**Background**

Packing halls stack cartons and open-topped trays on pallets by hand. An integrator needs a palletizing robot arm with a gripper that moves one whole layer at a time, complete with whatever fixes it to the hall floor. It will sell about 150 sets a year. This is a middle-priced machine: cost matters, but a stopped line costs the user more.

**Goals**

- Carry 180 kg on the tool face, gripper included, at 3,195 mm from the turning axis.
- Handle layers of 800 × 1,000 mm, up to 50 kg and 250 to 450 mm high. Tops may be open.
- Fill pallets at 2.5 m from the turning axis, from a deck 600 mm above the hall floor to a stack top at 2,400 mm.
- Serve stations all round: at least a full circle of turning.
- Make a loaded quarter turn at full reach in 2 s.
- Take hold of a layer, or release it, within 2 s, the arm's own moves not counted.
- Let a released layer fall no more than 100 mm.

**Constraints**

- The infeed table is as large as the layer and stands 150 mm clear of everything round it. Pallets measure 1,200 × 1,000 mm.
- The tool face follows ISO 9409-1-160-6-M10, so that users can fit other tools.
- The machine stands on at most 1.5 × 1.5 m of concrete floor and may be anchored.
- The arm, without its gripper and anything under it, is lifted by a 1,250 kg hoist.
- Supply is 400 V three-phase through a separate control cabinet, and air at 6 bar.
- Loss of power or air must not drop the arm or the layer.
- The machine works indoors in carton dust, two shifts a day, and the layer stays level throughout.

## Design

## What the stack and the reach demand

The gripper comes out at about 120 kg. With a 50 kg layer the tool face carries 170 kg of the allowed 180 kg. That leaves only 10 kg for error, so the gripper must be weighed.

The gripper hangs 765 mm below the tool face, which lies 250 mm below the wrist axis A5. For underside heights from 600 to 2,400 mm, A5 must travel from 1,615 to 3,415 mm above the floor.

Links of 1,350 and 1,220 mm, a shoulder 350 mm out and a tool face 280 mm beyond A5 give the reach. With the link arm at its lowest, 5° above level, that is 350 + 1,350 cos 5° + 1,220 + 280 = 3,195 mm.

## Layout choices

| Question | Alternative | Why it loses | Chosen |
|---|---|---|---|
| Stand | Arm on the floor | Shoulder at 675 mm; A5 must rise 2,740 mm above it, but the links total 2,570 mm | 1,740 mm pedestal; shoulder at 2,415 mm, near the middle of A5's travel |
| Keeping level | Levelling rods along both links | More pivots to seal and grease in dust | A driven A5, at the price of 27 kg of motor and reducer |
| Holding a layer | Suction from above | Trays have open tops | Side bars lift; a roller floor carries |
| Floor | One sliding piece | About 1,070 mm of travel takes 2.7 s at 400 mm/s | Two halves, 535 mm each |
| Balancing A2 | Coil spring | 20 to 34 kN over 275 mm needs about 670 mm of total deflection | Gas-loaded hydraulic cylinder |

## Holding up the arm at full reach

The payload loads A2 with 180 × 9.81 × 2.845 = 5.0 kNm. The arm adds about 6.6 kNm by estimate. Together they exceed the 7.0 kNm rating of a 395 mm reducer.

The counterbalance has a 60 mm bore and a 32 mm rod, so 2,023 mm² of working area. At 170 bar it pulls 34 kN on a 209 mm lever, or 7.2 kNm. About 4.4 kNm remains. A fast stroke may reach 210 bar; the barrel, 76 mm outside, then sees 21 × (38² + 30²)/(38² − 30²) = 90 MPa.

All five arm axes use bought cycloidal reducers with built-in main bearings, and bought servo motors with brakes. Two motor sizes cover five axes.

| Axis | Needed, kNm | Reducer rated / peak, kNm | Motor torque × ratio, kNm | Carrier screws slip at, kNm |
|---|---|---|---|---|
| A1 | 5.7, accelerating | 4.9 / 12.25 | 36 Nm × 175 = 6.3 | 33 |
| A2 | 4.4, holding | 7.0 / 17.5 | 36 Nm × 236 = 8.5 | 25 |
| A3 | 4.4, holding | 4.9 / 12.25 | 36 Nm × 221 = 8.0 | 16 |
| A5 | 0.6, holding | 1.2 / 3.0 | 10 Nm × 141 = 1.4 | 5.4 |
| A6 | 0.1, accelerating | 0.95 / 2.4 | 10 Nm × 118 = 1.2 | 2.5 |

The A1 figure is 1.57 rad/s² on about 3,600 kg m². Motor figures leave out losses. Slip assumes 12.9 screws at 70% of yield and friction of 0.15.

At its waist the link arm is a box of about 236 × 212 mm with 12 mm walls. Some 7.4 kNm there gives less than 20 MPa, so stiffness governs.

An emergency stop at full reach tips the pedestal. A2's peak torque and the counterbalance at 210 bar put 17.5 + 8.9 = 26.4 kNm on the shoulder, and the braked weight, 350 mm ahead of A1, adds about 5 kNm. At 2.16 rad/s the arm and its load pull outward with about 6.6 kN at 2.55 m, or 17 kNm. Halting A1 adds about 12 kNm sideways. Together that is √(48.4² + 12²) = 50 kNm, which lifts one leg with 50 / 1.485 = 34 kN. The corner anchor beside that leg takes about 19 kN, the inner one the rest. Sixteen M20 bonded anchors therefore come with each set, to be set 170 mm deep and approved for 30 kN of working tension each in cracked C20/25 concrete.

## More than a full turn, with a stop

A1 turns ±185°. A fixed lug meeting a fixed buffer cannot allow over 360°. A dog under the gear ring therefore pushes a loose block along a curved track in the base, until it meets a buffer at ±186.5°. A2 and A3 have posts with polyurethane rings that meet cast lugs.

At peak drive torque, with 4.4 kNm of weight on top, a lug pushes A2's post with 21.9 / 0.264 = 83 kN and A3's with 16.65 / 0.221 = 75 kN. Friction under their screws holds only 40 and 18 kN, and the screws have 1 to 1.5 mm of clearance. Spigots of 50 and 26 mm, fitted in the link arm, take the rest. Neither foot stays shut, though: A2's sees 83 kN × 0.16 m = 13 kNm, and its screw's preload closes it only up to about 4 kNm. Both posts need wider feet with more screws.

## Lifting a layer, then putting a floor under it

The open gripper comes down round the layer. The pads start 830 mm apart and meet the layer at 800 mm, with 10 mm of stroke left on each side. They press 165 to 210 mm above the roller tops, which suits the lowest carton.

A 50 mm cylinder gives 1,178 N at 6 bar, about 1,050 N after losses. Lifting 50 kg needs a friction coefficient of 490 / (2 × 1,050) = 0.23 at the pads. The halves then shut, so the floor carries the weight during travel.

Each half runs on two carriages, and one belt pulls it at one side. A flat tie underneath keeps it square. The 24-tooth pulley turns 5 Nm into about 160 N.

## What the main pieces are made from

| Pieces | Material | Process and what it asks |
|---|---|---|
| Base, turntable, link arm, forearm | Ductile iron | Sand casting: 2° draft, 4 mm stock on machined faces, walls of 11 to 14 mm over most of the shell |
| Swing frame | Aluminium A356 | Sand casting; light, because it rides at the far end |
| Pedestal | S235 plate and tube | Laser, saw, weld; no patterns |
| Pinions, wheels | 42CrMo4 | Turn and hob |
| Pivot pins, stop posts | 42CrMo4 | Turn |
| Cylinder body | S355 | Turn, mill, weld |
| Piston rod, tool flange | C45 | Turn; the rod is ground and chromed |
| Piston, rod guide | Cast iron | Turn |
| Gripper plates and bars | 6061-T6 | Laser, saw or mill, then drill |
| Gripper beams | 6063-T6 profile | Saw, drill; screw ports in the corners |
| Elbow cover | PA12 | Powder printing; a free-form skin in small numbers |

At 150 sets a year, four iron patterns and one alloy pattern are worth having. Printing spares the cover a mould.

## Getting cables past five joints

A fixed steel tube with a 100 mm bore keeps cables out of the A1 oil. A 66 mm conduit rises through it, runs round the turntable and up the link arm, and enters the forearm. Tool cable and air hose leave it at the shoulder, run inside the link arm and come out on the elbow axis.

A6 turns 700° in all, too much for a hose loop, so a rotary union with slip rings sits on its axis.

## Assembly and service

1. Weld and anchor the pedestal.
2. Bolt the A1 reducer under the turntable and the base to it from inside. Press in the cable tube and set the column on its dowels.
3. Fit the A1 motor and the A2 reducer, then hang the counterbalance by its rear pin.
4. Bolt on the link arm, fit the A2 motor and pin the rod end.
5. Bolt on the forearm through the elbow opening and fit the A3 motor. Then add the wrist, the A5 and A6 motors, gripper, panel and harnesses.

Each arm motor comes off with four screws. Its brake goes with it, so A2, A3 and A5 must be propped first, and drained of gear oil. Without a gripper the counterbalance's 7.2 kNm outpulls the arm's 6.6 kNm, and a prop alone would let A2 swing up. Before the A2 motor comes off, the arm must therefore reach forward onto its prop, and a hand pump on the filling valve must take back the counterbalance's oil, about 0.7 l, until the gauge reads zero. The cylinder then pulls no more, and the arm's 6.6 kNm rests on the prop. With the new motor in and its brake on, the oil is pumped back to the gauge's first reading before the prop goes. The pump comes with each set.

## Check against the brief

| Target | Verdict |
|---|---|
| 180 kg at 3,195 mm | Reach met. Holding torques are within ratings, A3 by only about 10% on estimated weights; forearm and wrist are to be weighed. Main-bearing life to be confirmed |
| Layer size and 50 kg | Size met: open, the pads stand 830 mm and the floor halves 1,074 mm apart, and a 450 mm layer ends 120 mm below the sensors. Lift to be tested: inner cartons hang by friction on their neighbours, and each cylinder's guide carries 245 N of cartons across its rods |
| 600 to 2,400 mm at 2.5 m | Met; the underside reaches from 417 to about 3,160 mm |
| Layer level | Met in range: A5 needs −63° to −8° of its −95° to 45° for these heights. Accuracy to be tested |
| Full circle | Met, 370° |
| Quarter turn in 2 s | To be tested. The torque lies above A1's rating but below its peak, and the motor must briefly give about 9 kW (32 Nm at 2,630 rpm) against 6.5 kW rated; its torque curve must allow that first |
| Take hold or release in 2 s | Met by calculation: 535 / 400 + 25 / 200 = 1.5 s for floor and bars together, which leaves 0.5 s for ramps and valves |
| Fall below 100 mm | Met while clearances add less than 40 mm. The first layer falls 60 mm plus approach clearance, because the frame reaches below the rollers |
| Infeed table, 150 mm clear | Missed. The gripper fits round the table, but its open floor halves reach 685 mm past the short sides, and its drive motors 275 mm past the long sides. The integrator is still to be asked for that room; without it, the floor must roll up, and its motors move, inside a frame that reaches less than 150 mm past the table. The present frame reaches 200 mm past the short sides |
| Tool face | Pattern met: six M10 on 160 mm, 100 mm pilot, 10 mm pin. Missed for tools without a 52 mm opening, since the union's rotor stands 32 mm out of the face. It must end inside the flange, with a removable driver for the gripper |
| Stand within 1.5 m | Met, 1.32 m, with sixteen M20 anchors. They need at least 220 mm of C20/25 concrete; each user's floor is to be confirmed |
| Hoist, 1,250 kg | Estimated at 1,075 kg; to be weighed |
| Supply | Air met. The cabinet that feeds the arm from 400 V is not designed here |
| Loss of power or air | Brakes and check valves are fitted; A3's brake needs at least 4,400 / 221 = 20 Nm, to be checked with its maker. Holding to be tested |
| Two shifts, dust | Gear rooms are sealed; life to be tested |
| Middle price | Not costed; quotes are needed before release |

These weak spots remain:

- The pedestal has no diagonal braces. Peak A1 torque puts 4.1 kN sideways on each leg and moves a tool at full reach 2 to 3 mm until the arm settles.
- At top speed, A2 turns its motor at 4,520 rpm and A5 at 5,100 rpm. The supplier must confirm the torque left there.
- The stops are meant for slow contact. After a full-speed crash they must be replaced. Halting the rated load at full speed is missed. Before release, the strokes and forces that this takes must be worked out, on A1 for ½ × 3,600 × 2.16² = 8.4 kJ. All stops must then be resized and crash-tested, and the floor anchors checked against the same forces.
- The gripper underside cannot come below about 300 mm, so a pallet standing on the floor is out of reach.

The model does not yet include the resized stops or the shorter union rotor with its driver. It leaves out the floor anchors and the hand pump, which come boxed.

design.py (build123d, millimetres) builds the pieces and their assembly, and ends with product, the parts list, where each made piece names the folder of its shop programs. Its other words: bodies: what moves as one, the first standing still; joins: how the copies of a body hold; joints: a tree, each at 0 in the pose drawn; stops: copies that meet at the end of a range; loops: pins that close a linkage; couples: gears, screws, belts and cables; followers: pushed along until they touch; order: each copy with the way it comes from, and how far; show: about six seconds of the product at work; stands: false if it is held, hung or bolted down; mounted: what a wall, door or bench holds; pushed: stays until it is moved on; yearly: how many are made in a year; spec: the ratings, loads, sizes and flows of such a product; drives: what moves each axis; tools: tool points with their payload; harnesses: wires and cables with their ends, holds and runs, cut to length. Part 1 of 4:

FILE: design.py
"""Five-axis palletizing robot, 180 kg at 3195 mm, with its pedestal and a roller-floor layer gripper."""

import math
from collections import namedtuple
from functools import cache

from build123d import *


YEARLY = 150

# Axes
SHOULDER_OUT, SHOULDER_UP, LINK_LENGTH, ARM_LENGTH, FLANGE_OUT, FLANGE_DOWN = 350, 675, 1350, 1220, 280, 250
POSE = {"A1": 16, "A2": -89, "A3": 87, "A5": 2, "A6": -16}
LIMITS = {"A1": (-185, 185), "A2": (-140, -5), "A3": (0, 155), "A5": (-95, 45), "A6": (-350, 350)}

# Shop practice. Screws are 12.9 in the joints, stops and counterbalance, else 8.8; all without a lock nut get sealing threadlocker
DRAFT, STOCK, PILOT_PLAY, PILOT_DEPTH, LEAD_IN, JIG_HOLE, LARGEST_DRILL = 2, 4, 0.06, 4, 1, 6.6, 25
CORD, CORD_SEAT = 3, 2.4  # O-rings of the gear rooms
PITCH = {3: 0.5, 4: 0.7, 5: 0.8, 6: 1, 8: 1.25, 10: 1.5, 12: 1.75, 16: 2, 20: 2.5, 24: 3}
CLEAR = {3: 3.4, 4: 4.5, 5: 5.5, 6: 6.6, 8: 9, 10: 11, 12: 13.5, 16: 17.5, 20: 22, 24: 26}
HEAD = {3: 5.5, 4: 7, 5: 8.5, 6: 10, 8: 13, 10: 16, 12: 18, 16: 24, 20: 30, 24: 36}
KEY = {3: 2.5, 4: 3, 5: 4, 6: 5, 8: 6, 10: 8, 12: 10, 16: 14, 20: 17, 24: 19}

# Pedestal
PEDESTAL_SIDE, PEDESTAL_HEIGHT, FLOOR_PLATE, TOP_PLATE, CUTOUT = 1320, 1740, 20, 25, 520
LEG, LEG_AT = 140, 525
LEG_WALL, LEG_CORNER = 8, 12
LEG_LENGTH, RAIL_LENGTH = PEDESTAL_HEIGHT - FLOOR_PLATE - TOP_PLATE, 2 * LEG_AT - LEG
RAIL_WIDE, RAIL_HIGH = 80, 160
GUSSET, GUSSET_HIGH, GUSSET_LONG, GUSSET_SHORT = 12, 170, 110, 55
ANCHOR_D, ANCHOR_RINGS = 22, (625, 390)

# Cycloidal reducers: z runs from the output face toward the motor
Reducer = namedtuple("Reducer", "flange body carrier length under seat circle count screw out_circle out_count out_screw sun bore crank pins motor ratio kg")
A1_GEAR = Reducer(500, 430, 360, 130, 35, 105, 466, 16, 12, 300, 12, 16, 144, 114, 122, 52, 213, 40, 112)
A2_GEAR = Reducer(395, 335, 280, 150, 100, 130, 366, 16, 12, 230, 12, 16, 50, 0, 77, 52, 185, 236, 90)
A3_GEAR = Reducer(325, 275, 226, 135, 75, 105, 301, 16, 12, 180, 18, 12, 50, 0, 66, 40, 200, 221, 54)
A5_GEAR = Reducer(222, 186, 150, 95, 44, 65, 205, 12, 8, 110, 10, 12, 38, 0, 45, 40, 140, 141, 16)
A6_GEAR = Reducer(250, 210, 170, 85, 21, 42, 231, 12, 8, 126, 6, 10, 76, 60, 57, 40, 145, 32.54, 17)
A1_FACE, A2_FACE, A3_FACE, A5_FACE, A6_FACE = 265, -150, -105, -45, -225

# Servo motors, IEC flanges FF215 and FF130
Motor = namedtuple("Motor", "flange thick body length cap pilot circle screw shaft shoulder tip key sockets kg")
LARGE = Motor(190, 18, 166, 248, 290, 180, 215, 12, 32, 30, 60, 10, ((-36, 210), (36, 210)), 28)
SMALL = Motor(126, 12, 116, 212, 250, 110, 130, 8, 24, 28, 50, 8, ((0, 112), (0, 192)), 11)
SOCKET_UP, SOCKET_OUT, MOTOR_SPIGOT = 26, 30, 4

# Spur stages ahead of the hollow reducers
Stage = namedtuple("Stage", "module pinion wheel width hub")
A1_STAGE, A6_STAGE = Stage(2.5, 26, 114, 26, 166), Stage(2, 26, 94, 18, 94)
BACKLASH, KEYWAY_DEPTH = 0.12, 3.3
A1_MOTOR_BACK, A6_MOTOR_LEFT = (s.module * (s.pinion + s.wheel) / 2 for s in (A1_STAGE, A6_STAGE))

# Base
FOOT_SIDE, FOOT_CORNER, FOOT_THICK = 830, 345, 26
FOOT_BOLTS = [(i * a, j * b) for a, b in ((295, 368), (368, 295)) for i in (1, -1) for j in (1, -1)]
FOOT_PIN = 345
PYRAMID = ((-STOCK, 412, 218), (200, 282, 135))  # height, half width, half side
BOX_BACK, BOX_HALF, BOX_TOP, BOX_LEAN = 568, 187, 360, 13
WINDOW_WIDE, WINDOW_LOW, WINDOW_HIGH = 170, 90, 150
BASE_WALL, BASE_CEILING = 12, 230
TUBE_D, TUBE_BORE, TUBE_SEAL, SUMP_RING = 110, 100, 130, 180
PANEL_WIDE, PANEL_HIGH, PANEL, GASKET, GASKET_SQUEEZED = 300, 310, 4, 2, 1.6
BOARD_WIDE, BOARD_HIGH, BOARD_DOWN, SPACER = 180, 90, 78, 10

# A1 stop: a dog under the gear ring drags a block along a track in the base, up to a buffer at either end
TRACK_R, TRACK_WIDE, TRACK_LOW, TRACK_DEEP, TRACK_BOSS, A1_BUFFER = A1_GEAR.circle / 2, 33, 250, 17, 76, 40
TRACK_PLAY, DRAG_HIGH, DRAG_GROOVE, DRAG_GROOVE_DEEP, DOG_HIGH, DOG_SEAT, DOG_COUNTERBORE = 0.3, 49.5, 22, 14, 30, 10, 20
DOG_HALF, DRAG_HALF, OVERRUN = 16, 6, 1.5  # degrees
DRAG_TRAVEL = LIMITS["A1"][1] + OVERRUN + DOG_HALF + DRAG_HALF - 180
TRACK_END = DRAG_TRAVEL + DRAG_HALF + math.degrees(math.asin((A1_BUFFER + 1) / 2 / TRACK_R))

# Flowing bodies. A row: x, y0, y1, z0, z1 (the turntable's: x, z0, z1, y0, y1), and the corner radii on the low and the high side
TURNTABLE_ROWS = [(-430, 555, 685, -145, 140, 30, 30), (-300, 455, 692, -145, 142, 30, 30), (-170, 398, 698, -145, 148, 30, 34), (-40, 388, 718, -122, 168, 28, 50),
                  (60, 388, 768, -66, 192, 20, 75), (160, 398, 828, -26, 204, 12, 95), (260, 438, 874, -24, 205, 10, 100), (SHOULDER_OUT, 460, 890, -24, 205, 10, 100)]
LINK_ROWS = [(0, -250, -142, -170, 170, 36, 10), (165, -332, -143, -163, 163, 52, 14), (370, -372, -155, -138, 138, 56, 28), (700, -384, -172, -118, 118, 54, 34),
             (1050, -356, -148, -124, 124, 54, 30), (1200, -308, -100, -148, 148, 54, 16), (LINK_LENGTH, -258, -97.5, -165, 165, 54, 10)]
FOREARM_ROWS = [(0, -98, 102, -180, 180, 8, 30), (230, -97, 102, -152, 176, 36, 45), (450, -92, 101, -116, 158, 62, 62), (680, -82, 100, -98, 132, 64, 64),
                (900, -62, 100, -92, 108, 56, 60), (1060, -42, 100, -108, 114, 30, 45), (ARM_LENGTH, -38, 101, -132, 132, 8, 30)]
TURNTABLE_WALL, LINK_WALL, FOREARM_WALL = 14, 12, 11
SECTIONS, LINK_SECTIONS = 15, 46  # the link arm bends sharply ahead of the elbow, and must run flat over the whole A3 seat
DECK_D, DECK_TOP, HOOD_MOUTH = 500, 412, 290
SHOULDER_POCKET, SHOULDER_FLOOR = 276, -185
ELBOW_MOUTH, ELBOW_FLOOR, COVER_D, COVER_SEAT, COVER_CIRCLE = 208, -135, 246, -232, 228
CHEEK_R, CHEEK_OUT, CHEEK_FLOOR, BARREL_R, BARREL_LOW = 122, -86, -66, 142, -212
WRIST_COVER_D, WRIST_COVER, WRIST_COVER_CIRCLE = 176, 10, 158
A2_STOP, A3_STOP = (255, -70), (1180, 142)  # along the link arm, and toward its back
A2_LUGS = (((496, 535, 8), (607, 532, 20), (623, 590, 12), (518, 607, 8)), ((100, 778, 8), (210, 815, 8), (160, 884, 8), (106, 872, 25)))  # on the turntable
Post = namedtuple("Post", "long foot collar shoulder neck buffer screw screw_long spigot")
POSTS, POST_SPIGOT, BUFFER_LONG, BUFFER_LIP = {"A2": Post(180, 100, 30, 48, 42, 60, 24, 220, 50), "A3": Post(50, 42, 9, 40, 30, 50, 16, 80, 26)}, 8, 36, 2

# Tool flange, ISO 9409-1-160-6-M10
FLANGE_D, FLANGE_CIRCLE, FLANGE_PILOT, FLANGE_BORE = 200, 160, 100, 60
WRIST_SEAL, WRIST_SEAL_WIDE, FLANGE_RING = 72, 8, 85  # these two seals hold the A6 oil

# Counterbalance; lengths run from the rear pivot along the cylinder. Gas at 90 bar, oil filled to 100 bar with the rod in;
# with the link arm down it holds 170 bar and gives 7.2 kNm, and 210 bar on a fast stroke
PIVOT, ROD_PIN, BALANCE_Y = (-430, 620), (25, 222), -208
BARREL_D, HEAD_FROM, HEAD_TO, HEAD_WIDE, FLASK_AT, FLASK_D = 76, 350, 400, 92, 97, 108
BORE, ROD_D, BARREL_FROM, BARREL_TO, PISTON_LONG, PISTON_BACK, EYE_NECK = 60, 32, 52, 365, 30, 502, 76
PIN_D, PIN_LONG, EYE_BORE, EYE_WIDE = 40, 80, 62, 28  # GE 40 bearings

# Hose pack
Hose = namedtuple("Hose", "d ring foot flange")
THICK_HOSE, THIN_HOSE = Hose(66, 104, 68, 112), Hose(46, 74, 55, 88)
HOLDER_WIDE, HOLDER_FOOT, POST_LONG, GUARD_POST, GLAND_LONG, GLAND_FLANGE = 30, 32, 105, 89, 30, 8
GROMMET_HOLE, CABLE_GROMMET, CONDUIT_RIB = 64, 20, 1

# Gripper; z from the tool flange. It comes down open over a layer of 800 x 1000 and up to 50 kg, the bars clamp and lift it, and the floor shuts under it
ADAPTER, ADAPTER_LONG, BEAM, BEAM_AT, BEAM_WALL = 20, 400, 80, 185, 4
FRAME_AT, FRAME, FRAME_HALF, FRAME_TOP, FRAME_LOW, FRAME_POST = 535, 10, 700, -150, -765, 125
BRACKET, BRACKET_LEG, BRACKET_RIBS, BRACKET_ROWS = 78, 7, (9, 15), (32, 66)  # under each end of a beam
IDLER_SEAT = 31.98  # 32 N7 for a 6201 bearing
PULLEY_Y, PULLEY_Z, PULLEY_D, PULLEY_WIDE, BELT, BELT_WIDE, BELT_AT = 625, (-225, -656), 60, 30, 4, 25, 516
PULLEY_TEETH, BELT_PITCH, BELT_TOOTH, TAKE_UP = 24, 8, (5, 3.4), 6  # HTD 8M; the lower idlers slide to tension the belt
GUARD_ROD, GUARD_AT = 20, (678, -480)
ROLLER_D, ROLLER_PITCH, ROLLER_FIRST, ROLLERS, FLOOR_Z = 40, 60, 25, 11, -725
SPINDLE_FLATS = 11
GUIDE_HIGH, GUIDE_LONG, GUIDE_PITCH, FLOOR_BAR, FLOOR_BAR_HIGH, FLOOR_BAR_LONG, FLOOR_TRAVEL = 40, 1380, 60, 15, 50, 650, 535
FLOOR_TIE, FLOOR_TIE_WIDE, FLOOR_TIE_AT = 5, 80, 205
BAR_Z, BAR_LONG, BAR_HIGH, BAR_THICK = -518, 1120, 45, 25
CYLINDER_BORE, CYLINDER_SIDE, CYLINDER_LONG, BAR_TRAVEL, YOKE, PAD = 50, 65.5, 70, 25, 12, 5  # ISO 21287
YOKE_AT = CYLINDER_LONG + BAR_TRAVEL + 8

ORANGE, GREY, BLACK = "#f4772e paint", "#b4b7bc paint", "#1b1e24 paint"


# ---------------------------------------------------------------- features

Bore = namedtuple("Bore", "plane d depth tap tap_depth fine ream", defaults=(0, 0, 0, False))
Seat = namedtuple("Seat", "plane d high lead", defaults=(False,))


def up(x=0, y=0, z=0):
    return Plane((x, y, z), (1, 0, 0), (0, 0, 1))


def down(x=0, y=0, z=0):
    return Plane((x, y, z), (1, 0, 0), (0, 0, -1))


def left(x=0, y=0, z=0):
    return Plane((x, y, z), (1, 0, 0), (0, 1, 0))


def right(x=0, y=0, z=0):
    return Plane((x, y, z), (1, 0, 0), (0, -1, 0))


def front(x=0, y=0, z=0):
    return Plane((x, y, z), (0, 1, 0), (1, 0, 0))


def back(x=0, y=0, z=0):
    return Plane((x, y, z), (0, -1, 0), (-1, 0, 0))


def polar(r, angle):
    return r * math.cos(math.radians(angle)), r * math.sin(math.radians(angle))


def ring(d, count, start=None):
    """Points on a bolt circle; they straddle the x axis unless a start angle is given."""
    return [polar(d / 2, (180 / count if start is None else start) + 360 * k / count) for k in range(count)]


def grid(wide, high):
    return [(i * wide / 2, j * high / 2) for i, j in ((1, 1), (-1, 1), (-1, -1), (1, -1))]


def on_drum(x, y, z, r, angle):
    """A place on the rim of a drum about the y axis."""
    c, s = polar(1, angle)
    return Plane((x + r * c, y, z + r * s), (0, 1, 0), (c, 0, s))


def spots(plane, points):
    return [Plane(plane.from_local_coords(p), plane.x_dir, plane.z_dir) for p in points]


def tapped(plane, m, depth, points=((0, 0),), drilled=None, fine=0):
    pitch = fine or PITCH[m]
    return [Bore(p, round(m - pitch + 0.01, 1), drilled or depth + math.ceil(2.2 * pitch), m, depth, fine) for p in spots(plane, points)]


def plain(plane, d, depth, points=((0, 0),), ream=False):
    return [Bore(p, d, depth, ream=ream) for p in spots(plane, points)]


def turned(profile, plane=Plane.XY):
    """A solid of revolution about the plane's normal, from (radius, height) corners."""
    outline = Wire.make_polygon([(r, 0, z) for r, z in profile])
    return plane * Solid.revolve(Face(outline), 360, Axis.Z)


def rod(d, start, end, plane=Plane.XY):
    return Solid.make_cylinder(d / 2, end - start, plane.offset(start))


def sleeve(d, bore, start, end, plane=Plane.XY):
    return turned([(bore / 2, start), (d / 2, start), (d / 2, end), (bore / 2, end)], plane)


def block(x0, x1, y0, y1, z0, z1):
    return Solid.make_box(x1 - x0, y1 - y0, z1 - z0, up(x0, y0, z0))


def cut(*solids):
    add(list(solids), mode=Mode.SUBTRACT)


def drill(bores):
    """Drilled holes with their points; tapped ones stand at the major diameter, with a countersink."""
    tools = []
    for b in bores:
        mouth = [(b.tap / 2 + 0.4, 0), (b.tap / 2, -0.4), (b.tap / 2, -b.tap_depth), (b.d / 2, -b.tap_depth)] if b.tap else [(b.d / 2, 0)]
        tools.append(turned([(0, 0), *mouth, (b.d / 2, -b.depth), (0, -b.depth - 0.3 * b.d)], b.plane))
    cut(*tools)


def machine(seats):
    """Round faces and pilots, each from its floor outward."""
    for s in seats.values():
        mouth = [(s.d / 2, s.high - LEAD_IN), (s.d / 2 + LEAD_IN + 0.5, s.high + 0.5), (0, s.high + 0.5)] if s.lead else [(s.d / 2, s.high), (0, s.high)]
        cut(turned([(0, 0), (s.d / 2, 0), *mouth], s.plane))


def rounded(corners):
    """A face from (x, y, radius) corners."""
    points, edges, ends = [Vector(x, y) for x, y, _ in corners], [], []
    for k, (p, (*_, r)) in enumerate(zip(points, corners)):
        a, b = (points[k - 1] - p).normalized(), (points[(k + 1) % len(points)] - p).normalized()
        half = math.radians(a.get_angle(b)) / 2
        ends.append((p + a * (r / math.tan(half)), p + (a + b).normalized() * (r / math.sin(half) - r), p + b * (r / math.tan(half))) if r else (p, None, p))
    for k, (start, middle, end) in enumerate(ends):
        if middle is not None:
            edges.append(Edge.make_three_point_arc(start, middle, end))
        edges.append(Edge.make_line(end, ends[(k + 1) % len(ends)][0]))
    return Face(Wire(edges))


def slice_of(x, y0, y1, z0, z1, low, high, about):
    """A cast section across x, drafted both ways from z = 0. Its two radii lie at the ends of the joint's axis, y or z."""
    top, under = (abs(z) * math.tan(math.radians(DRAFT)) for z in (z1, z0))
    radii = (high, low, low, high) if about == "y" else (high, high, low, low)
    return front(x) * rounded([(y1, 0, 0), (y1 - top, z1, radii[0]), (y0 + top, z1, radii[1]), (y0, 0, 0), (y0 + under, z0, radii[2]), (y1 - under, z0, radii[3])])


def eased(rows, start, end, count):
    """Rows at even steps from start to end, on curves through the given ones that run level into both joints."""
    rates = [[(v - u) / (b[0] - a[0]) for u, v in zip(a, b)] for a, b in zip(rows, rows[1:])]
    slopes = [[0] * 7, *([2 * p * q / (p + q) if p * q > 0 else 0 for p, q in zip(a, b)] for a, b in zip(rates, rates[1:])), [0] * 7]
    for i in range(count):
        x = start + (end - start) * i / (count - 1)
        k = min(sum(r[0] <= x for r in rows), len(rows) - 1) - 1
        h = rows[k + 1][0] - rows[k][0]
        t = (x - rows[k][0]) / h
        yield [x] + [(1 + 2 * t) * (1 - t) ** 2 * a + t * (1 - t) ** 2 * h * p + t * t * (3 - 2 * t) * b + t * t * (t - 1) * h * q
                     for a, b, p, q in zip(rows[k], rows[k + 1], slopes[k], slopes[k + 1])][1:]


def skin(rows, about, sections=SECTIONS):
    """A link's outer body: a loft through its rows, and half a drum round the joint at each end."""
    with BuildPart() as body:
        add(Solid.make_loft([slice_of(*r, about).outer_wire() for r in eased(rows, rows[0][0], rows[-1][0], sections)]))
        for row, way in ((rows[0], -1), (rows[-1], 1)):
            middle = (row[0], (row[1] + row[2]) / 2, 0)
            half = slice_of(*row, about).split(up(*middle) if about == "y" else right(*middle), Keep.TOP)
            add(Solid.revolve(half, 180, Axis(middle, (0, way, 0) if about == "y" else (0, 0, way))))
    return body.part.solid()


def room(rows, about, wall, start, end, sections=SECTIONS):
    """The hollow inside a link."""
    inner = [(x, y0 + wall, y1 - wall, z0 + wall, z1 - wall, max(low - wall, 6), max(high - wall, 6)) for x, y0, y1, z0, z1, low, high in rows]
    return Solid.make_loft([slice_of(*r, about).outer_wire() for r in eased(inner, start, end, sections)])


def gabled(solid, plane, pull):
    """The solid, ended at the plane by two faces that are drafted from the parting."""
    pull = Vector(pull)
    ridge = plane.origin - pull * plane.origin.dot(pull)
    for way in (1, -1):
        solid = solid.split(Plane(ridge, z_dir=plane.z_dir + pull * (way * math.tan(math.radians(DRAFT)))), Keep.BOTTOM)
    return solid


def pad(plane, d, deep):
    """A cast boss, with stock, on the flank of a link; it widens toward the parting at z = 0."""
    x, y, z = plane.origin
    lean, way = (abs(z) + d / 2) * math.tan(math.radians(DRAFT)), math.copysign(1, z)
    corners = [(d / 2 + lean, 0, 0), (d / 2, z + way * d / 2, d / 2 - 1), (-d / 2, z + way * d / 2, d / 2 - 1), (-d / 2 - lean, 0, 0),
               (-d / 2 + 2, -way * d / 2, d / 2 - 4), (d / 2 - 2, -way * d / 2, d / 2 - 4)]
    boss = Solid.extrude(right(x, y - plane.z_dir.Y * deep) * rounded(corners), plane.z_dir * (deep + 20))
    return gabled(boss, plane.offset(2 + lean), (0, 0, 1))


def lump(plane, corners, high, edge=0):
    """A drafted boss that stands on the parting, from (x, y, radius) corners."""
    with BuildPart() as boss:
        extrude(plane * rounded(corners), high, dir=plane.z_dir, taper=DRAFT)
        if edge:
            fillet(boss.faces().sort_by(Axis(plane.origin, plane.z_dir))[-1].edges(), edge)
    return boss.part.solid()


def oblong(x0, x1, y0, y1, r):
    return [(x0, y0, r), (x1, y0, r), (x1, y1, r), (x0, y1, r)]


def octagon(half, side, r):
    return rounded([(x, y, r) for x, y in ((half, -side), (half, side), (side, half), (-side, half), (-half, side), (-half, -side), (-side, -half), (side, -half))])


def cored(profile, plane):
    """A round hollow or boss with cast corners, from (radius, height, corner radius)."""
    return plane * Solid.revolve(Plane.XZ * rounded(profile), 360, Axis.Z)


def case_seats(name, gear, motor, plane, high):
    """What a casting offers a reducer's case, and, if it is coaxial, the motor; the plane is the output face."""
    toward = lambda z: Plane(plane.offset(z).origin, plane.x_dir, -plane.z_dir)
    seats = {f"{name} case": Seat(toward(gear.seat), gear.flange + 4, high), f"{name} pilot": Seat(toward(gear.seat + 14), gear.body + PILOT_PLAY, 14, True)}
    return seats | (motor_seats(name, motor, plane.offset(gear.motor)) if motor else {})


def motor_seats(name, motor, plane):
    deep = MOTOR_SPIGOT + CORD_SEAT
    return {f"{name} motor": Seat(plane, motor.circle + 2 * HEAD[motor.screw], 12), f"{name} motor pilot": Seat(plane.offset(-deep), motor.pilot + PILOT_PLAY, deep, True)}


def carrier_seats(name, gear, plane, rim):
    return {f"{name} rim": Seat(plane.offset(PILOT_DEPTH), rim, 12), f"{name} carrier": Seat(plane, gear.carrier + PILOT_PLAY, PILOT_DEPTH, True)}


def drive_holes(seats, name, gear, motor):
    return (tapped(seats[f"{name} case"].plane, gear.screw, 2 * gear.screw, ring(gear.circle, gear.count))
            + tapped(seats[f"{name} motor"].plane, motor.screw, motor.screw + 8, ring(motor.circle, 4)))


# ---------------------------------------------------------------- base

PANEL_PLANE = Plane((-BOX_BACK + 185 * math.tan(math.radians(BOX_LEAN)), 0, 185 - STOCK), (0, -1, 0), (-polar(1, BOX_LEAN)[0], 0, polar(1, BOX_LEAN)[1]))
PANEL_SCREWS = grid(PANEL_WIDE - 24, PANEL_HIGH - 24) + [(PANEL_WIDE / 2 - 12, 0), (12 - PANEL_WIDE / 2, 0)]
FOOT_PINS = [(FOOT_PIN, FOOT_PIN), (-FOOT_PIN, -FOOT_PIN)]
BASE_SEATS = {**carrier_seats("A1", A1_GEAR, up(z=A1_FACE), 420), "tube": Seat(down(z=A1_FACE + 1), TUBE_D, A1_FACE + 1 - BASE_CEILING, True),
              "sump": Seat(up(z=A1_FACE - CORD_SEAT), SUMP_RING + 2 * CORD + 0.2, CORD_SEAT), "ceiling": Seat(down(z=BASE_CEILING), 444, 8), **{f"bolt {k + 1}": Seat(up(x, y, FOOT_THICK), 50, 8) for k, (x, y) in enumerate(FOOT_BOLTS)}}
BUFFER_SEATS = {f"{name} buffer": Seat(up(*polar(TRACK_R, i * TRACK_END), TRACK_LOW), A1_BUFFER, TRACK_DEEP, True) for name, i in (("left", 1), ("right", -1))}
BASE_POST, BASE_DRAIN, BASE_EARTH = down(-200, 0, BASE_CEILING), down(*polar(75, 45), BASE_CEILING), down(-185, -80, BASE_CEILING)
BASE_JIG = plain(up(z=FOOT_THICK + 3), JIG_HOLE, 34, grid(2 * FOOT_PIN, 2 * FOOT_PIN))  # for the fixture's screws
BASE_HOLES = (plain(up(z=A1_FACE), CLEAR[16], 40, ring(A1_GEAR.out_circle, A1_GEAR.out_count)) + plain(up(z=FOOT_THICK + 3), 20, 34, FOOT_PINS, ream=True)
              + plain(up(z=FOOT_THICK), CLEAR[24], FOOT_THICK + 1, FOOT_BOLTS) + tapped(PANEL_PLANE, 6, 15, PANEL_SCREWS) + tapped(BASE_POST, 10, 17)
              + tapped(BASE_DRAIN, 16, 14, drilled=34, fine=1.5) + tapped(BASE_EARTH, 6, 13))


def connector_box(inset):
    """The box behind the pyramid, hollowed in front to clear the A1 gear ring."""
    top = BOX_TOP - inset
    with BuildPart() as box:
        loft([up(z=z) * rounded(oblong(-BOX_BACK + inset + (z + STOCK) * math.tan(math.radians(BOX_LEAN)), -150, -half, half, 26 - inset))
              for z, half in ((-STOCK, BOX_HALF - inset), (top, BOX_HALF - inset - 12))])
        fillet(box.faces().sort_by(Axis.Z)[-1].edges(), 20 - inset)
        cut(turned([(0, 236 - inset), (256 + inset, 236 - inset), (262 + inset, BOX_TOP + 1), (0, BOX_TOP + 1)]))
    return box.part.solid()


def track_outline(wide, z, half=TRACK_END):
    with BuildSketch(up(z=z)) as track:
        SlotArc(Edge.make_three_point_arc(*(polar(TRACK_R, a) for a in (-half, 0, half))), wide)
    return track.sketch.face()


@cache
def base_outside():
    with BuildPart() as base:
        extrude(up(z=-STOCK) * octagon(FOOT_SIDE / 2, FOOT_CORNER, 30), FOOT_THICK + STOCK + 3, taper=DRAFT)
        loft([up(z=z) * octagon(half, side, 40) for z, half, side in PYRAMID])
        add(turned([(0, 190), (278, 190), (276, 206), (228, 256), (203, 258), (200, A1_FACE + PILOT_DEPTH + STOCK), (0, A1_FACE + PILOT_DEPTH + STOCK)]))
        add(connector_box(0))
        extrude(track_outline(TRACK_BOSS, PYRAMID[1][0]), TRACK_LOW + TRACK_DEEP - PYRAMID[1][0], dir=(0, 0, 1), taper=DRAFT)
    return base.part


@cache
def base_core():
    with BuildPart() as core:
        loft([up(z=z) * octagon(half, side, 30) for z, half, side in ((-STOCK, 396, 211), (186, 276, 134))])
        add(turned([(0, 180), (268, 180), (264, 198), (234, BASE_CEILING - STOCK), (TUBE_D / 2 - STOCK, BASE_CEILING - STOCK), (TUBE_D / 2 - STOCK, 300), (0, 300)]))
        add(connector_box(BASE_WALL))
        for angle in range(45, 360, 90):  # windows for the lifting forks
            extrude(Rot(0, 0, angle) * (front(270) * rounded(oblong(-WINDOW_WIDE / 2, WINDOW_WIDE / 2, WINDOW_LOW, WINDOW_HIGH, 8))), 115)
        extrude(PANEL_PLANE.offset(5) * rounded([(x, y, 15) for x, y in grid(PANEL_WIDE - 50, PANEL_HIGH - 50)]), -30)
    return core.part


def make_base():
    with BuildPart() as base:
        add(base_outside())
        cut(base_core())
        split(bisect_by=Plane.XY)
        extrude(track_outline(TRACK_WIDE, TRACK_LOW), TRACK_DEEP + 1, dir=(0, 0, 1), mode=Mode.SUBTRACT)
        machine(BASE_SEATS | BUFFER_SEATS)
        drill(BASE_JIG)
        drill(BASE_HOLES)
    return base.part


DOG_SCREWS = [polar(TRACK_R, i * 180 / A1_GEAR.count) for i in (1, -1)]


def track_sector(half):
    """What lies of the track, less a running clearance, within an angle to either side."""
    with BuildSketch() as sector:
        add(track_outline(TRACK_WIDE - TRACK_PLAY, 0))
        Polygon((0, 0), polar(2 * TRACK_R, -half), polar(2 * TRACK_R, half), align=None, mode=Mode.INTERSECT)
        fillet(sector.vertices(), 2)
    return sector.sketch.face()


def make_a1_dog():
    with BuildPart() as dog:
        extrude(track_sector(DOG_HALF), DOG_HIGH, dir=(0, 0, 1))
        with Locations(*((x, y, DOG_HIGH) for x, y in DOG_SCREWS)):
            CounterBoreHole(CLEAR[12] / 2, DOG_COUNTERBORE / 2, DOG_HIGH - DOG_SEAT)
    return dog.part


def drag_groove():
    """Lets the heads of the gear ring's screws pass."""
    return track_outline(DRAG_GROOVE, DRAG_HIGH - DRAG_GROOVE_DEEP, DRAG_HALF + 1)


def make_drag_block():
    with BuildPart() as drag:
        extrude(track_sector(DRAG_HALF), DRAG_HIGH, dir=(0, 0, 1))
        extrude(drag_groove(), DRAG_GROOVE_DEEP, dir=(0, 0, 1), mode=Mode.SUBTRACT)
    return drag.part


def make_a1_buffer():
    return make_flat(Face(Wire.make_circle((A1_BUFFER + 1) / 2)), TRACK_DEEP)


# ---------------------------------------------------------------- turntable

DECK_LOW, A1_MOTOR = A1_FACE + A1_GEAR.seat, up(-A1_MOTOR_BACK, 0, A1_FACE + A1_GEAR.motor)
SHOULDER = left(SHOULDER_OUT, 0, SHOULDER_UP)
TURNTABLE_SEATS = {**case_seats("A1", A1_GEAR, None, up(z=A1_FACE), 10), **motor_seats("A1", LARGE, A1_MOTOR), **case_seats("A2", A2_GEAR, LARGE, SHOULDER.offset(A2_FACE), 16),
                   "seal": Seat(down(z=464), TUBE_SEAL, 14, True), "pivot": Seat(right(PIVOT[0], BALANCE_Y + EYE_WIDE / 2, PIVOT[1]), 100, 8),
                   "pivot bore": Seat(right(PIVOT[0], BALANCE_Y + EYE_WIDE / 2 + 54, PIVOT[1]), PIN_D, 54, True),
                   "top": Seat(up(SHOULDER_OUT, 50, SHOULDER_UP + 211), 200, 5), "flank": Seat(left(250, 201, 650), 380, 4.5),  # these two rest on the machine's table
                   "left holder": Seat(left(-345, 148, 635), 56, 8), "rear holder": Seat(down(-455, 0, 520), 56, 10), "right holder": Seat(right(18, -252, 425), 52, 8)}
TURNTABLE_PLUGS = [up(75, -105, 467.5)] + [on_drum(SHOULDER_OUT, 1, SHOULDER_UP, 215, a) for a in (45, -67.5)]  # A1 drains through the base
TURNTABLE_GAUGES = [front(DECK_D / 2, 0, 390), front(SHOULDER_OUT + 215, 0, SHOULDER_UP)]
TURNTABLE_JIG = [Bore(p, JIG_HOLE, 90) for p in (up(591, 14, 604), up(-385, 105, 692), up(-385, -105, 692), right(569, -25, 568), right(-350, -150, 560), right(100, -60, 730),
                                                 down(-385, 105, 525), down(-385, -105, 525), left(-350, 150, 560), left(100, 205, 730))]  # for the fixture's screws
TURNTABLE_HOLES = (drive_holes(TURNTABLE_SEATS, "A1", A1_GEAR, LARGE) + drive_holes(TURNTABLE_SEATS, "A2", A2_GEAR, LARGE) + tapped(TURNTABLE_SEATS["pivot bore"].plane, 12, 24)
                   + [b for name in ("left", "rear", "right") for b in tapped(TURNTABLE_SEATS[f"{name} holder"].plane, 10, 18)]
                   + [b for p in TURNTABLE_PLUGS for b in tapped(p, 16, 14, drilled=50, fine=1.5)] + [b for p in TURNTABLE_GAUGES for b in tapped(p, 12, 12)])


@cache
def turntable_outside():
    with BuildPart() as table:
        add(Plane.XZ * skin([(x, z0, z1, -y1, -y0, high, low) for x, z0, z1, y0, y1, low, high in TURNTABLE_ROWS], "z"))
        add(cored([(0, DECK_LOW - STOCK, 0), (DECK_D / 2, DECK_LOW - STOCK, 0), (DECK_D / 2, DECK_TOP, 8), (178, DECK_TOP + 10, 10), (166, 464, 14), (0, 476, 0)], Plane.XY))
        add(turned([(0, 0), (50, 0), (45, 150), (37, 161), (35, 198), (0, 198)], right(PIVOT[0], 0, PIVOT[1])))
        add(turned([(0, 0), (30, 0), (25, 152), (0, 152)], left(-345, 0, 635)))
        add(gabled(rod(50, -60, 20, TURNTABLE_SEATS["rear holder"].plane), down(z=520 - STOCK), (0, 1, 0)))
        add(lump(right(), oblong(-10, 46, 378, 453, 26), 256))
        for lug in A2_LUGS:
            for side, high in ((right(), 18), (left(), 45)):
                add(lump(side, [(x, z * side.y_dir.Z, r) for x, z, r in lug][::int(side.y_dir.Z)], high, 5))
    return table.part


def turntable_openings():
    """The well for the A1 motor and the cables, and the mouth of the A2 motor's hood."""
    well = Solid.extrude(up(z=560) * rounded([(-322, 0, 0), (-317, -114, 45), (-75, -114, 40), (58, -30, 25), (60, 0, 0), (55, 114, 45), (-317, 114, 45)]), (0, 0, 280))
    return [gabled(well, up(z=820), (0, 1, 0)), turned([(0, 100), (HOOD_MOUTH / 2 + 3, 100), (HOOD_MOUTH / 2 - 2, 250), (0, 250)], SHOULDER)]


@cache
def turntable_core():
    with BuildPart() as core:
        add(Plane.XZ * room([(x, z0, z1, -y1, -y0, high, low) for x, z0, z1, y0, y1, low, high in TURNTABLE_ROWS], "z", TURNTABLE_WALL, -425, SHOULDER_OUT))
        add(cored([(0, 20, 0), (196, 20, 0), (190, 187, 84), (0, 187, 0)], SHOULDER))
        add(cored([(0, -100, 0), (44, -100, 15), (44, 122, 15), (0, 122, 0)], left(PIVOT[0], 0, PIVOT[1])))
        cut(turned([(0, -80), (225, -80), (225, 22), (135, 22), (124, 39), (0, 39)], SHOULDER))  # wall between the A2 reducer and its motor
        cut(turned([(0, 360), (246, 360), (246, 416), (172, 418), (166, 466), (82, 466), (78, 472), (0, 472)]))  # roof of the A1 gear room
        cut(turned([(0, -70), (54, -70), (54, -30), (122, -30), (122, STOCK), (0, STOCK)], A1_MOTOR))
        cut(rod(76, 95, 150, right(PIVOT[0], 0, PIVOT[1])))
        add(turntable_openings())
        add(turned([(0, 340), (211, 340), (211, 383), (217, 383), (217, 401), (152, 402), (150, 450), (58, 450), (58, 490), (0, 490)]))
        add(rod(78, -85, 20, A1_MOTOR))
        add(turned([(0, -60), (162, -60), (163.5, -7), (170, -7), (170, 6), (40, 6), (40, 50), (0, 50)], SHOULDER))
    return core.part


def a1_motor_recess():
    return A1_MOTOR * rounded([(x, y, 20) for x, y in grid(LARGE.flange + 3, LARGE.flange + 3)])


def make_turntable():
    with BuildPart() as table:
        add(turntable_outside())
        cut(turntable_core())
        machine({name: seat for name, seat in TURNTABLE_SEATS.items() if name != "A1 motor"})
        extrude(a1_motor_recess(), 12, dir=(0, 0, 1), mode=Mode.SUBTRACT)
        drill(TURNTABLE_HOLES + TURNTABLE_JIG)
    return table.part


# ---------------------------------------------------------------- link arm: x from shoulder to elbow, z toward its back

LUG_IN = BALANCE_Y - EYE_WIDE / 2
LUG_OUT = LUG_IN - (PIN_LONG - EYE_WIDE)
LINK_INLET = down(480, -268, -134)  # the tool lines go in here
LINK_SEATS = {**carrier_seats("A2", A2_GEAR, left(0, A2_FACE), 350), **carrier_seats("A3", A3_GEAR, left(LINK_LENGTH, A3_FACE), 460),
              "rod eye": Seat(left(ROD_PIN[0], LUG_IN, ROD_PIN[1]), 100, 12), "A2 stop": Seat(left(A2_STOP[0], A2_FACE + PILOT_DEPTH, A2_STOP[1]), POSTS["A2"].foot + 16, 12),
              "A3 stop": Seat(left(A3_STOP[0], A3_FACE, A3_STOP[1]), 56, 12), "shoulder": Seat(right(0, SHOULDER_FLOOR), 258, 8),
              "A2 spigot": Seat(left(A2_STOP[0], A2_FACE + PILOT_DEPTH - POST_SPIGOT, A2_STOP[1]), POSTS["A2"].spigot + PILOT_PLAY, POST_SPIGOT, True),
              "A3 spigot": Seat(left(A3_STOP[0], A3_FACE - POST_SPIGOT, A3_STOP[1]), POSTS["A3"].spigot + PILOT_PLAY, POST_SPIGOT, True),
              "elbow": Seat(right(LINK_LENGTH, ELBOW_FLOOR), 202, 8), "cover": Seat(right(LINK_LENGTH, COVER_SEAT), COVER_D + 2, 80),
              "pin head": Seat(right(ROD_PIN[0], LUG_OUT, ROD_PIN[1]), 60, 12), "pin": Seat(right(ROD_PIN[0], LUG_IN + 1, ROD_PIN[1]), PIN_D, LUG_IN - LUG_OUT + 1, True),
              "lower holder": Seat(right(195, -346, -55), 52, 14), "upper holder": Seat(right(1085, -346, -35), 52, 14)}
LINK_JIG = [Bore(p, JIG_HOLE, 60) for x, z in ((340, 85), (340, -85), (950, 65), (950, -65)) for p in (right(x, -385, z), left(x, -145, z))]  # for the fixture's screws
LINK_HOLES = (plain(LINK_SEATS["shoulder"].plane, CLEAR[16], 38, ring(A2_GEAR.out_circle, A2_GEAR.out_count)) + plain(LINK_SEATS["elbow"].plane, CLEAR[12], 33, ring(A3_GEAR.out_circle, A3_GEAR.out_count))
              + tapped(LINK_SEATS["cover"].plane, 5, 11, ring(COVER_CIRCLE, 4)) + [b for name, p in POSTS.items() for b in tapped(LINK_SEATS[f"{name} spigot"].plane, p.screw, p.screw_long - p.long - POST_SPIGOT + 4)]
              + [b for name in ("lower", "upper") for b in tapped(LINK_SEATS[f"{name} holder"].plane, 10, 24)])


@cache
def link_skin():
    return skin(LINK_ROWS, "y", LINK_SECTIONS)


@cache
def link_outside():
    with BuildPart() as link:
        add(link_skin())
        lug = Solid.extrude(right(ROD_PIN[0], -205) * rounded([(75, 0, 0), (46, ROD_PIN[1] + 48, 48), (-46, ROD_PIN[1] + 48, 48), (-60, 0, 0)]), (0, -90, 0))
        add(gabled(gabled(lug, right(0, LUG_OUT - 11), (0, 0, 1)), left(0, LUG_IN + 4), (0, 0, 1)))
        add([pad(LINK_SEATS["rod eye"].plane, 54, 20), pad(LINK_SEATS["A2 stop"].plane, POSTS["A2"].foot + 6, 30)])
        add(gabled(pad(LINK_SEATS["A3 stop"].plane, 46, 52), right(0, A3_FACE - 50), (0, 0, 1)))
        for name in ("lower holder", "upper holder"):
            add(pad(LINK_SEATS[name].plane, 46, 30))
        add(turned([(0, -13), (43, -13), (40, 0), (0, 0)], LINK_INLET))
    return link.part


def link_openings():
    shoulder = cored([(0, -SHOULDER_FLOOR + STOCK, 0), (SHOULDER_POCKET / 2, -SHOULDER_FLOOR + STOCK, 7), (SHOULDER_POCKET / 2, 380, 0), (0, 380, 0)], right())
    middles = [gabled(rod(d, -45, 45, left(x, y)), left(0, y + 40), (0, 0, 1)) for d, x, y in ((170, 0, A2_FACE), (124, LINK_LENGTH, A3_FACE))]
    return [*middles, gabled(shoulder, right(0, -370), (0, 0, 1)), gabled(rod(ELBOW_MOUTH, 180, 350, right(LINK_LENGTH)), right(0, -340), (0, 0, 1)),
            turned([(0, -40), (GROMMET_HOLE / 2, -40), (GROMMET_HOLE / 2, -4), (GROMMET_HOLE / 2 - 1.5, 50), (0, 50)], LINK_INLET)]


@cache
def link_core():
    with BuildPart() as core:
        add(room(LINK_ROWS, "y", LINK_WALL, 0, LINK_LENGTH, LINK_SECTIONS))
        add(block(85, 1290, -400, 0, -200, 200), mode=Mode.INTERSECT)
        cut(rod(SHOULDER_POCKET + 28, 100, 400, right()))
        cut(rod(COVER_D + 22, -COVER_SEAT - 16, 400, right(LINK_LENGTH)), rod(316, 80, -ELBOW_FLOOR + STOCK + 2, right(LINK_LENGTH)))
        cut(rod(48, -46, 10, LINK_SEATS["A3 stop"].plane))
        cut(turned([(0, 10), (52, 10), (52, -26), (38, -48), (18, -215), (0, -215)], LINK_SEATS["A2 stop"].plane))  # takes the stop's moment to the far wall
        cut(*(rod(34, -21, 10, LINK_SEATS[name].plane) for name in ("lower holder", "upper holder")))
        add(cored([(0, -ELBOW_FLOOR + STOCK, 0), (142, -ELBOW_FLOOR + STOCK, 12), (142, -COVER_SEAT - 18, 20), (0, -COVER_SEAT - 18, 0)], right(LINK_LENGTH)))
        add(link_openings())
    return core.part


def make_link_arm():
    with BuildPart() as link:
        add(link_outside())
        cut(link_core())
        machine(LINK_SEATS)
        drill(LINK_HOLES + LINK_JIG)
    return link.part


def conduit_rib(hose, start):
    """Snaps into a corrugation of the conduit, which can still swivel"""
    r = hose.d / 2
    return [(r, start), (r - CONDUIT_RIB, start + 0.5), (r - CONDUIT_RIB, start + 2), (r, start + 5)]


def make_elbow_cover():
    """Cut from the link arm's skin; its neck takes the thin conduit."""
    seat = LINK_SEATS["cover"].plane
    with BuildPart() as hollow:
        add(Pos(0, 4, 0) * link_skin())
        add(sleeve(ELBOW_MOUTH + 4, THIN_HOSE.d + 10, -1, 90, seat), mode=Mode.INTERSECT)
    with BuildPart() as cover:
        add(link_skin())
        add(sleeve(COVER_D, THIN_HOSE.d, 0, 90, seat), mode=Mode.INTERSECT)
        cut(hollow.part)
        add(turned([(THIN_HOSE.d / 2 + 1, 15), *conduit_rib(THIN_HOSE, 15), (THIN_HOSE.d / 2 + 1, 20)], seat))
        cut(*(turned([(0, -1), (2.8, -1), (2.8, 12), (5, 12), (5, 90), (0, 90)], p) for p in spots(seat, ring(COVER_CIRCLE, 4))))
    return cover.part


# ---------------------------------------------------------------- forearm: x from elbow to wrist

FOREARM_OUTLETS = [left(500, 101), left(940, 100)]  # for the motor cables
FOREARM_GLANDS = {"elbow gland": (right(400, -96, 105), THIN_HOSE), "main gland": (right(600, -90, 68), THICK_HOSE), "wrist gland": (right(790, -78, 50), THIN_HOSE)}
FOREARM_SEATS = {**case_seats("A3", A3_GEAR, LARGE, left(0, A3_FACE), 8), **case_seats("A5", A5_GEAR, SMALL, left(ARM_LENGTH, A5_FACE), 8),
                 **{name: Seat(p, hose.flange + 4, 12) for name, (p, hose) in FOREARM_GLANDS.items()},
                 **{f"{name} way": Seat(p.offset(-52), hose.d - 4, 53) for name, (p, hose) in FOREARM_GLANDS.items()}}
FOREARM_PLUGS = [on_drum(0, 48, 0, 180, a) for a in (105, -112.5)] + [on_drum(ARM_LENGTH, 56, 0, 132, a) for a in (60, -60)]
FOREARM_GAUGES = [on_drum(0, 20, 0, 180, -135), on_drum(ARM_LENGTH, 45, 0, 132, -90)]
FOREARM_JIG = [Bore(p, JIG_HOLE, 85) for x, z in ((280, 122), (280, -95), (1035, 62), (1035, -60)) for p in (right(x, -102, z), left(x, 104, z))]  # for the fixture's screws
LOAD_PAD_TOP = 205
FOREARM_HOLES = (drive_holes(FOREARM_SEATS, "A3", A3_GEAR, LARGE) + drive_holes(FOREARM_SEATS, "A5", A5_GEAR, SMALL)
                 + [b for p, hose in FOREARM_GLANDS.values() for b in tapped(p, 6, 10, ring(hose.flange - 14, 4))]
                 + [b for p in FOREARM_PLUGS for b in tapped(p, 16, 14, drilled=42, fine=1.5)] + [b for p in FOREARM_GAUGES for b in tapped(p, 12, 12)]
                 + tapped(up(z=LOAD_PAD_TOP), 10, 16, [(-112, -66), (-112, 62), (215, -20), (215, 40)]))


@cache
def forearm_outside():
    with BuildPart() as arm:
        add(skin(FOREARM_ROWS, "y"))
        for plane, hose in FOREARM_GLANDS.values():
            add(pad(plane, hose.flange, 55))
        add(lump(up(), [(-176, -36, 14), (-145, -36, 3), (-145, -94, 14), (-84, -94, 14), (-84, 92, 14), (-176, 92, 14)], LOAD_PAD_TOP, 5))  # rear load pad and A3 stop
        cut(Solid.make_loft([(up(z=z) * rounded(oblong(-190, -128 + e, -12 - e, 50 + e, 8))).outer_wire() for z, e in ((158, 0), (LOAD_PAD_TOP + 1, 3))]))
        add(lump(up(), oblong(180, 250, -52, 72, 18), LOAD_PAD_TOP, 5))  # front load pad
        add(lump(down(), oblong(120, 175, 40, 93, 14), 212, 5))  # A3 stop, folded
    return arm.part


def forearm_openings():
    drums = [gabled(turned([(0, face - 40), (g.flange / 2 + 5, face - 40), (g.flange / 2 + 5, face + g.seat - STOCK), (g.body / 2 - STOCK, face + g.seat - STOCK),
                            (g.body / 2 - STOCK, face + g.seat + 13), (g.body / 2 + 3, face + g.seat + 13), (g.body / 2 + 3, face + g.length + 6),
                            (g.body / 2 + 16, face + g.length + 12), (g.body / 2 + 12, face + g.motor - roof), (m.shaft + 4, face + g.motor - roof),
                            (m.shaft + 4, 150), (0, 150)], left(x)), right(0, face - 30), (0, 0, 1))
             for g, m, x, face, roof in ((A3_GEAR, LARGE, 0, A3_FACE, 30), (A5_GEAR, SMALL, ARM_LENGTH, A5_FACE, 23))]
    return [gabled(s, left(0, 145), (0, 0, 1)) for s in drums + [rod(GROMMET_HOLE, -40, 50, p) for p in FOREARM_OUTLETS]]


@cache
def forearm_core():
    with BuildPart() as core:
        add(room(FOREARM_ROWS, "y", FOREARM_WALL, 120, 1135))
        cut(rod(360, -150, 150, left()), rod(256, -150, 150, left(ARM_LENGTH)))
        add(forearm_openings())
    return core.part


def make_forearm():
    with BuildPart() as arm:
        add(forearm_outside())
        cut(forearm_core())
        machine(FOREARM_SEATS)
        drill(FOREARM_HOLES + FOREARM_JIG)
    return arm.part


# ---------------------------------------------------------------- swing frame: origin on A5

SWING_TOP = A6_FACE + A6_GEAR.motor
A6_MOTOR = up(FLANGE_OUT, A6_MOTOR_LEFT, SWING_TOP)
UNION_D, UNION_SCREWS = 56, grid(64, 40)
SWING_RELIEFS = ((148, 0, 0), (118, -30, -120), (70, 110, 66))  # radius and centre of each clearance for the forearm
SWING_POCKET = [(x, z, 10) for x, z in ((104, 18), (152, 18), (182, 56), (128, 56), (128, 166), (50, 135), (50, 95))]
SWING_WEB, WEB_FILLET, RIB_FILLET = 44, 8, 10  # the web under the pocket carries the cheek's bending into the barrel
SWING_SEATS = {**carrier_seats("A5", A5_GEAR, left(0, A5_FACE), 270), "cover": Seat(right(0, CHEEK_OUT + STOCK), WRIST_COVER_D + 2, 8), "screws": Seat(right(0, CHEEK_FLOOR), 136, 18),
               **case_seats("A6", A6_GEAR, None, up(FLANGE_OUT, 0, A6_FACE), 8), **motor_seats("A6", SMALL, A6_MOTOR), "union": Seat(up(FLANGE_OUT, 0, SWING_TOP), 92, 12),
               "union bore": Seat(up(FLANGE_OUT, 0, SWING_TOP - 25), UNION_D + PILOT_PLAY, 25, True), "pinion way": Seat(A6_MOTOR.offset(-24), 64, 20),
               "holder": Seat(up(FLANGE_OUT, -112, SWING_TOP), 48, 12), "guard": Seat(up(FLANGE_OUT + 78, -85, SWING_TOP), 36, 12)}
SWING_PLUGS = [front(FLANGE_OUT + BARREL_R, 0, z) for z in (-116, -146)]
SWING_GAUGES = [Plane((FLANGE_OUT + polar(BARREL_R, 30)[0], polar(BARREL_R, 30)[1], -172), (0, 0, 1), (*polar(1, 30), 0))]
SWING_HOLES = (drive_holes(SWING_SEATS, "A6", A6_GEAR, SMALL) + plain(SWING_SEATS["screws"].plane, CLEAR[12], 26, ring(A5_GEAR.out_circle, A5_GEAR.out_count))
               + tapped(SWING_SEATS["cover"].plane, 6, 13, ring(WRIST_COVER_CIRCLE, 4)) + tapped(SWING_SEATS["union"].plane, 6, 14, UNION_SCREWS)
               + tapped(SWING_SEATS["holder"].plane, 10, 17.5, drilled=20) + tapped(SWING_SEATS["guard"].plane, 10, 16, drilled=19)
               + [b for p in SWING_PLUGS for b in tapped(p, 16, 14, drilled=30, fine=1.5)] + [b for p in SWING_GAUGES for b in tapped(p, 12, 12)])


@cache
def swing_outside():
    hub, heel, heel_r = CHEEK_R + 3, Vector(190, -142), 62
    slope, spread = math.degrees(math.atan2(heel.Y, heel.X)), math.degrees(math.acos((hub - heel_r) / heel.length))
    with BuildSketch(Plane.XZ) as cheek:
        with BuildLine():
            big = CenterArc((0, 0), hub, slope + spread, 360 - 2 * spread)
            small = CenterArc(heel, heel_r, slope - spread, 2 * spread)
            Line(big @ 1, small @ 0)
            Line(small @ 1, big @ 0)
        make_face()
    with BuildPart() as frame:
        extrude(cheek.sketch, -CHEEK_OUT, taper=DRAFT)
        fillet(frame.faces().sort_by(Axis.Y)[0].edges(), 20)
        cut(turned([(0, STOCK), (62, STOCK), (64, 30), (0, 30)], SWING_SEATS["screws"].plane))
        add(gabled(cored([(0, BARREL_LOW, 0), (BARREL_R, BARREL_LOW, 0), (BARREL_R, SWING_TOP + 10, 14), (0, SWING_TOP + 10, 0)], up(FLANGE_OUT)), up(z=SWING_TOP + 9), (0, 1, 0)))
        add(lump(left(FLANGE_OUT), oblong(-76, 76, -SWING_TOP - 8.5, 165, 16), A6_MOTOR_LEFT + 68, 6))
    return frame.part


def swing_openings():
    floor = A5_FACE + PILOT_DEPTH + STOCK
    gear_room = turned([(0, -260), (BARREL_R, -260), (BARREL_R, BARREL_LOW), (130, BARREL_LOW), (130, -187), (101, -187), (101, -170), (108, -170), (108, -158), (126, -154),
                        (126, -104), (24, -104), (24, -30), (0, -30)], up(FLANGE_OUT))
    return [gabled(gabled(gear_room, down(z=-252), (0, 1, 0)), up(z=-35), (0, 1, 0)),
            *(cored([(0, floor, 0), (r - 2, floor, RIB_FILLET), (r, 0, 0), (r - 2, 30, 0), (0, 30, 0)], left(x, 0, z)) for r, x, z in SWING_RELIEFS), lump(left(), SWING_POCKET, 30)]


@cache
def swing_core():
    with BuildPart() as core:
        add(swing_openings())
        add(lump(right(), [(x, -z, r) for x, z, r in SWING_POCKET[::-1]], -CHEEK_OUT - SWING_WEB, WEB_FILLET))
        add(cored([(0, -68, 0), (54, -68, 8), (54, -23, 8), (0, -23, 0)], A6_MOTOR))
    return core.part


def make_swing_frame():
    with BuildPart() as frame:
        add(swing_outside())
        cut(swing_core())
        machine(SWING_SEATS)
        drill(SWING_HOLES)
    return frame.part


# ---------------------------------------------------------------- reducers (bought)

THROW, RING_PIN = 1.5, 7


def race(gear):
    return gear.carrier + 16


def output_depth(gear):
    return min(2 * gear.out_screw, int(0.22 * gear.length))


def make_reducer_case(gear):
    inner, body, flange = race(gear) / 2, gear.body / 2, gear.flange / 2
    with BuildPart() as case:
        add(turned([(inner, 6), (body - 2, 6), (body, 8), (body, gear.under), (flange, gear.under), (flange, gear.seat), (body, gear.seat), (body, gear.length - 1), (body - 1, gear.length), (inner, gear.length)]))
        add([rod(RING_PIN, 0.35 * gear.length + 0.05, 0.66 * gear.length, up(*p)) for p in ring(race(gear), gear.pins)])
        cut(*(rod(CLEAR[gear.screw], 0, gear.length, up(*p)) for p in ring(gear.circle, gear.count)))
        cut(sleeve(gear.body + 2, gear.body - 2 * CORD_SEAT, gear.seat + 5, gear.seat + 9))
    return case.part


def make_reducer_carrier(gear):
    r, length, bore = gear.carrier / 2, gear.length, gear.bore / 2
    with BuildPart() as carrier:
        add(turned([(bore, 0), (r - 1, 0), (r, 1), (r, 0.2 * length), (r - 10, 0.2 * length), (r - 10, 0.36 * length), (bore, 0.36 * length)]))
        add([rod(0.24 * r, 0.35 * length, 0.66 * length, up(*p)) for p in ring(2 * gear.crank, 3, 60)])
        add(sleeve(2 * r - 20, gear.sun + PILOT_PLAY, 0.65 * length, 0.85 * length))
        add(sleeve(2 * r, gear.sun + PILOT_PLAY, 0.81 * length + 0.05, 0.85 * length))  # holds the main bearings together
        cut(*(rod(0.16 * r + 0.04, 0.25 * length, length, up(*p)) for p in ring(2 * gear.crank, 3, 0)))
        cut(*(rod(gear.out_screw, 0, output_depth(gear), up(*p)) for p in ring(gear.out_circle, gear.out_count)))
    return carrier.part

def make_cycloid_disc(gear):
    d, r = race(gear) - RING_PIN - 2 * THROW - 0.8, gear.carrier / 2
    with BuildPart() as disc:
        with BuildSketch():
            Circle(d / 2)
            with Locations(*ring(d + 4, gear.pins - 1)):  # lobes
                Circle(5, mode=Mode.SUBTRACT)
            Circle(gear.sun / 2 + 3, mode=Mode.SUBTRACT)
            with Locations(*ring(2 * gear.crank, 3, 0)):
                Circle(0.12 * r + 0.02, mode=Mode.SUBTRACT)
            with Locations(*ring(2 * gear.crank, 3, 60)):
                Circle(0.12 * r + THROW + 0.5, mode=Mode.SUBTRACT)
        extrude(amount=0.12 * gear.length)
    return disc.part


def make_crankshaft(gear):
    r, length = gear.carrier / 2, gear.length
    with BuildPart() as crank:
        add(rod(0.16 * r, 0.25 * length, 0.9 * length))
        add([rod(0.24 * r, 0.38 * length, 0.5 * length, up(THROW)), rod(0.24 * r, 0.51 * length, 0.63 * length, up(-THROW))])
        add(rod(2 * gear.crank - gear.sun - 0.6, 0.86 * length, 0.93 * length))
    return crank.part


def make_ring(d, bore, long):
    with BuildPart() as piece:
        with BuildSketch():
            Circle(d / 2)
            Circle(bore / 2, mode=Mode.SUBTRACT)
        extrude(amount=long)
    return piece.part


def make_main_bearing(gear):
    return make_ring(race(gear), gear.carrier - 20 + PILOT_PLAY, 0.15 * gear.length)


def make_centre_bearing(gear):
    return make_ring(race(gear), gear.sun + PILOT_PLAY, 0.05 * gear.length)


def make_case_seal(gear):
    return make_o_ring(gear.body - 2 * CORD_SEAT, CORD)


def make_output_seal(gear):
    return make_ring(race(gear), gear.carrier + 0.04, 8)


def keyway(motor, start, end):
    return block(0, motor.shaft / 2 + KEYWAY_DEPTH, -motor.key / 2, motor.key / 2, start, end)


def make_sun_gear(gear, motor):
    tip = gear.motor - motor.tip
    with BuildPart() as sun:
        add(sleeve(gear.sun, CLEAR[8], 0.78 * gear.length - 1, gear.motor - motor.shoulder))
        cut(rod(motor.shaft, tip - 1, gear.motor), rod(HEAD[8] + 3, 0, tip - 8))
        cut(keyway(motor, tip - 1, gear.motor))
    return sun.part


def wheel_seat(gear, motor):
    return gear.motor - motor.tip + 1


def make_input_sleeve(gear, motor, stage):
    seat = wheel_seat(gear, motor)
    with BuildPart() as sun:
        add(sleeve(gear.sun - 0.03, gear.bore, 0.66 * gear.length, seat + 8))
        add([sleeve(gear.sun + 8, gear.bore, 0.935 * gear.length, 0.95 * gear.length - 0.05), sleeve(stage.hub + 14, gear.bore, gear.length + 0.05, seat)])
        cut(*(rod(6, seat - 10, seat, up(*p)) for p in ring(stage.hub, 6)))
    return sun.part


# ---------------------------------------------------------------- spur stages, cut from quenched and tempered bar

def teeth(module, count):
    """An involute outline, 20 degrees, with a tooth on the x axis."""
    pitch = module * count / 2
    base, root, tip = pitch * math.cos(math.radians(20)), pitch - 1.25 * module, pitch + module
    involute = lambda r: math.tan(math.acos(min(base / r, 1))) - math.acos(min(base / r, 1))
    half = lambda r: math.degrees((math.pi * module / 2 - BACKLASH) / (2 * pitch) + involute(pitch) - involute(r))
    edges, foot = [], max(base, root + 0.3 * module)
    for k in range(count):
        a, b = 360 * k / count, 360 * (k + 1) / count
        rise, fall = ([polar(r, a + way * half(r)) for r in (foot, pitch, tip)] for way in (-1, 1))
        gap = [polar(root, a + half(foot) + 25 / count), polar(root, b - half(foot) - 25 / count)]
        edges += [Edge.make_three_point_arc(*rise), Edge.make_line(rise[2], fall[2]), Edge.make_three_point_arc(*fall[::-1]),
                  Edge.make_line(fall[0], gap[0]), Edge.make_line(*gap), Edge.make_line(gap[1], polar(foot, b - half(foot)))]
    return Face(Wire(edges))


def make_pinion(stage, motor):
    long = motor.tip - motor.shoulder + 0.5
    with BuildPart() as pinion:
        extrude(teeth(stage.module, stage.pinion), long, dir=(0, 0, 1))
        cut(turned([(0, 0), *bored(motor.shaft, 0, long), (0, long)]))
        cut(keyway(motor, 0, long))
    return pinion.part


WHEEL_WEB = 11


def wheel_bore(stage, gear):
    recess = stage.module * (stage.wheel - 12) / 2
    return [*bored(gear.sun, 0, WHEEL_WEB), (recess, WHEEL_WEB), (recess, stage.width)]
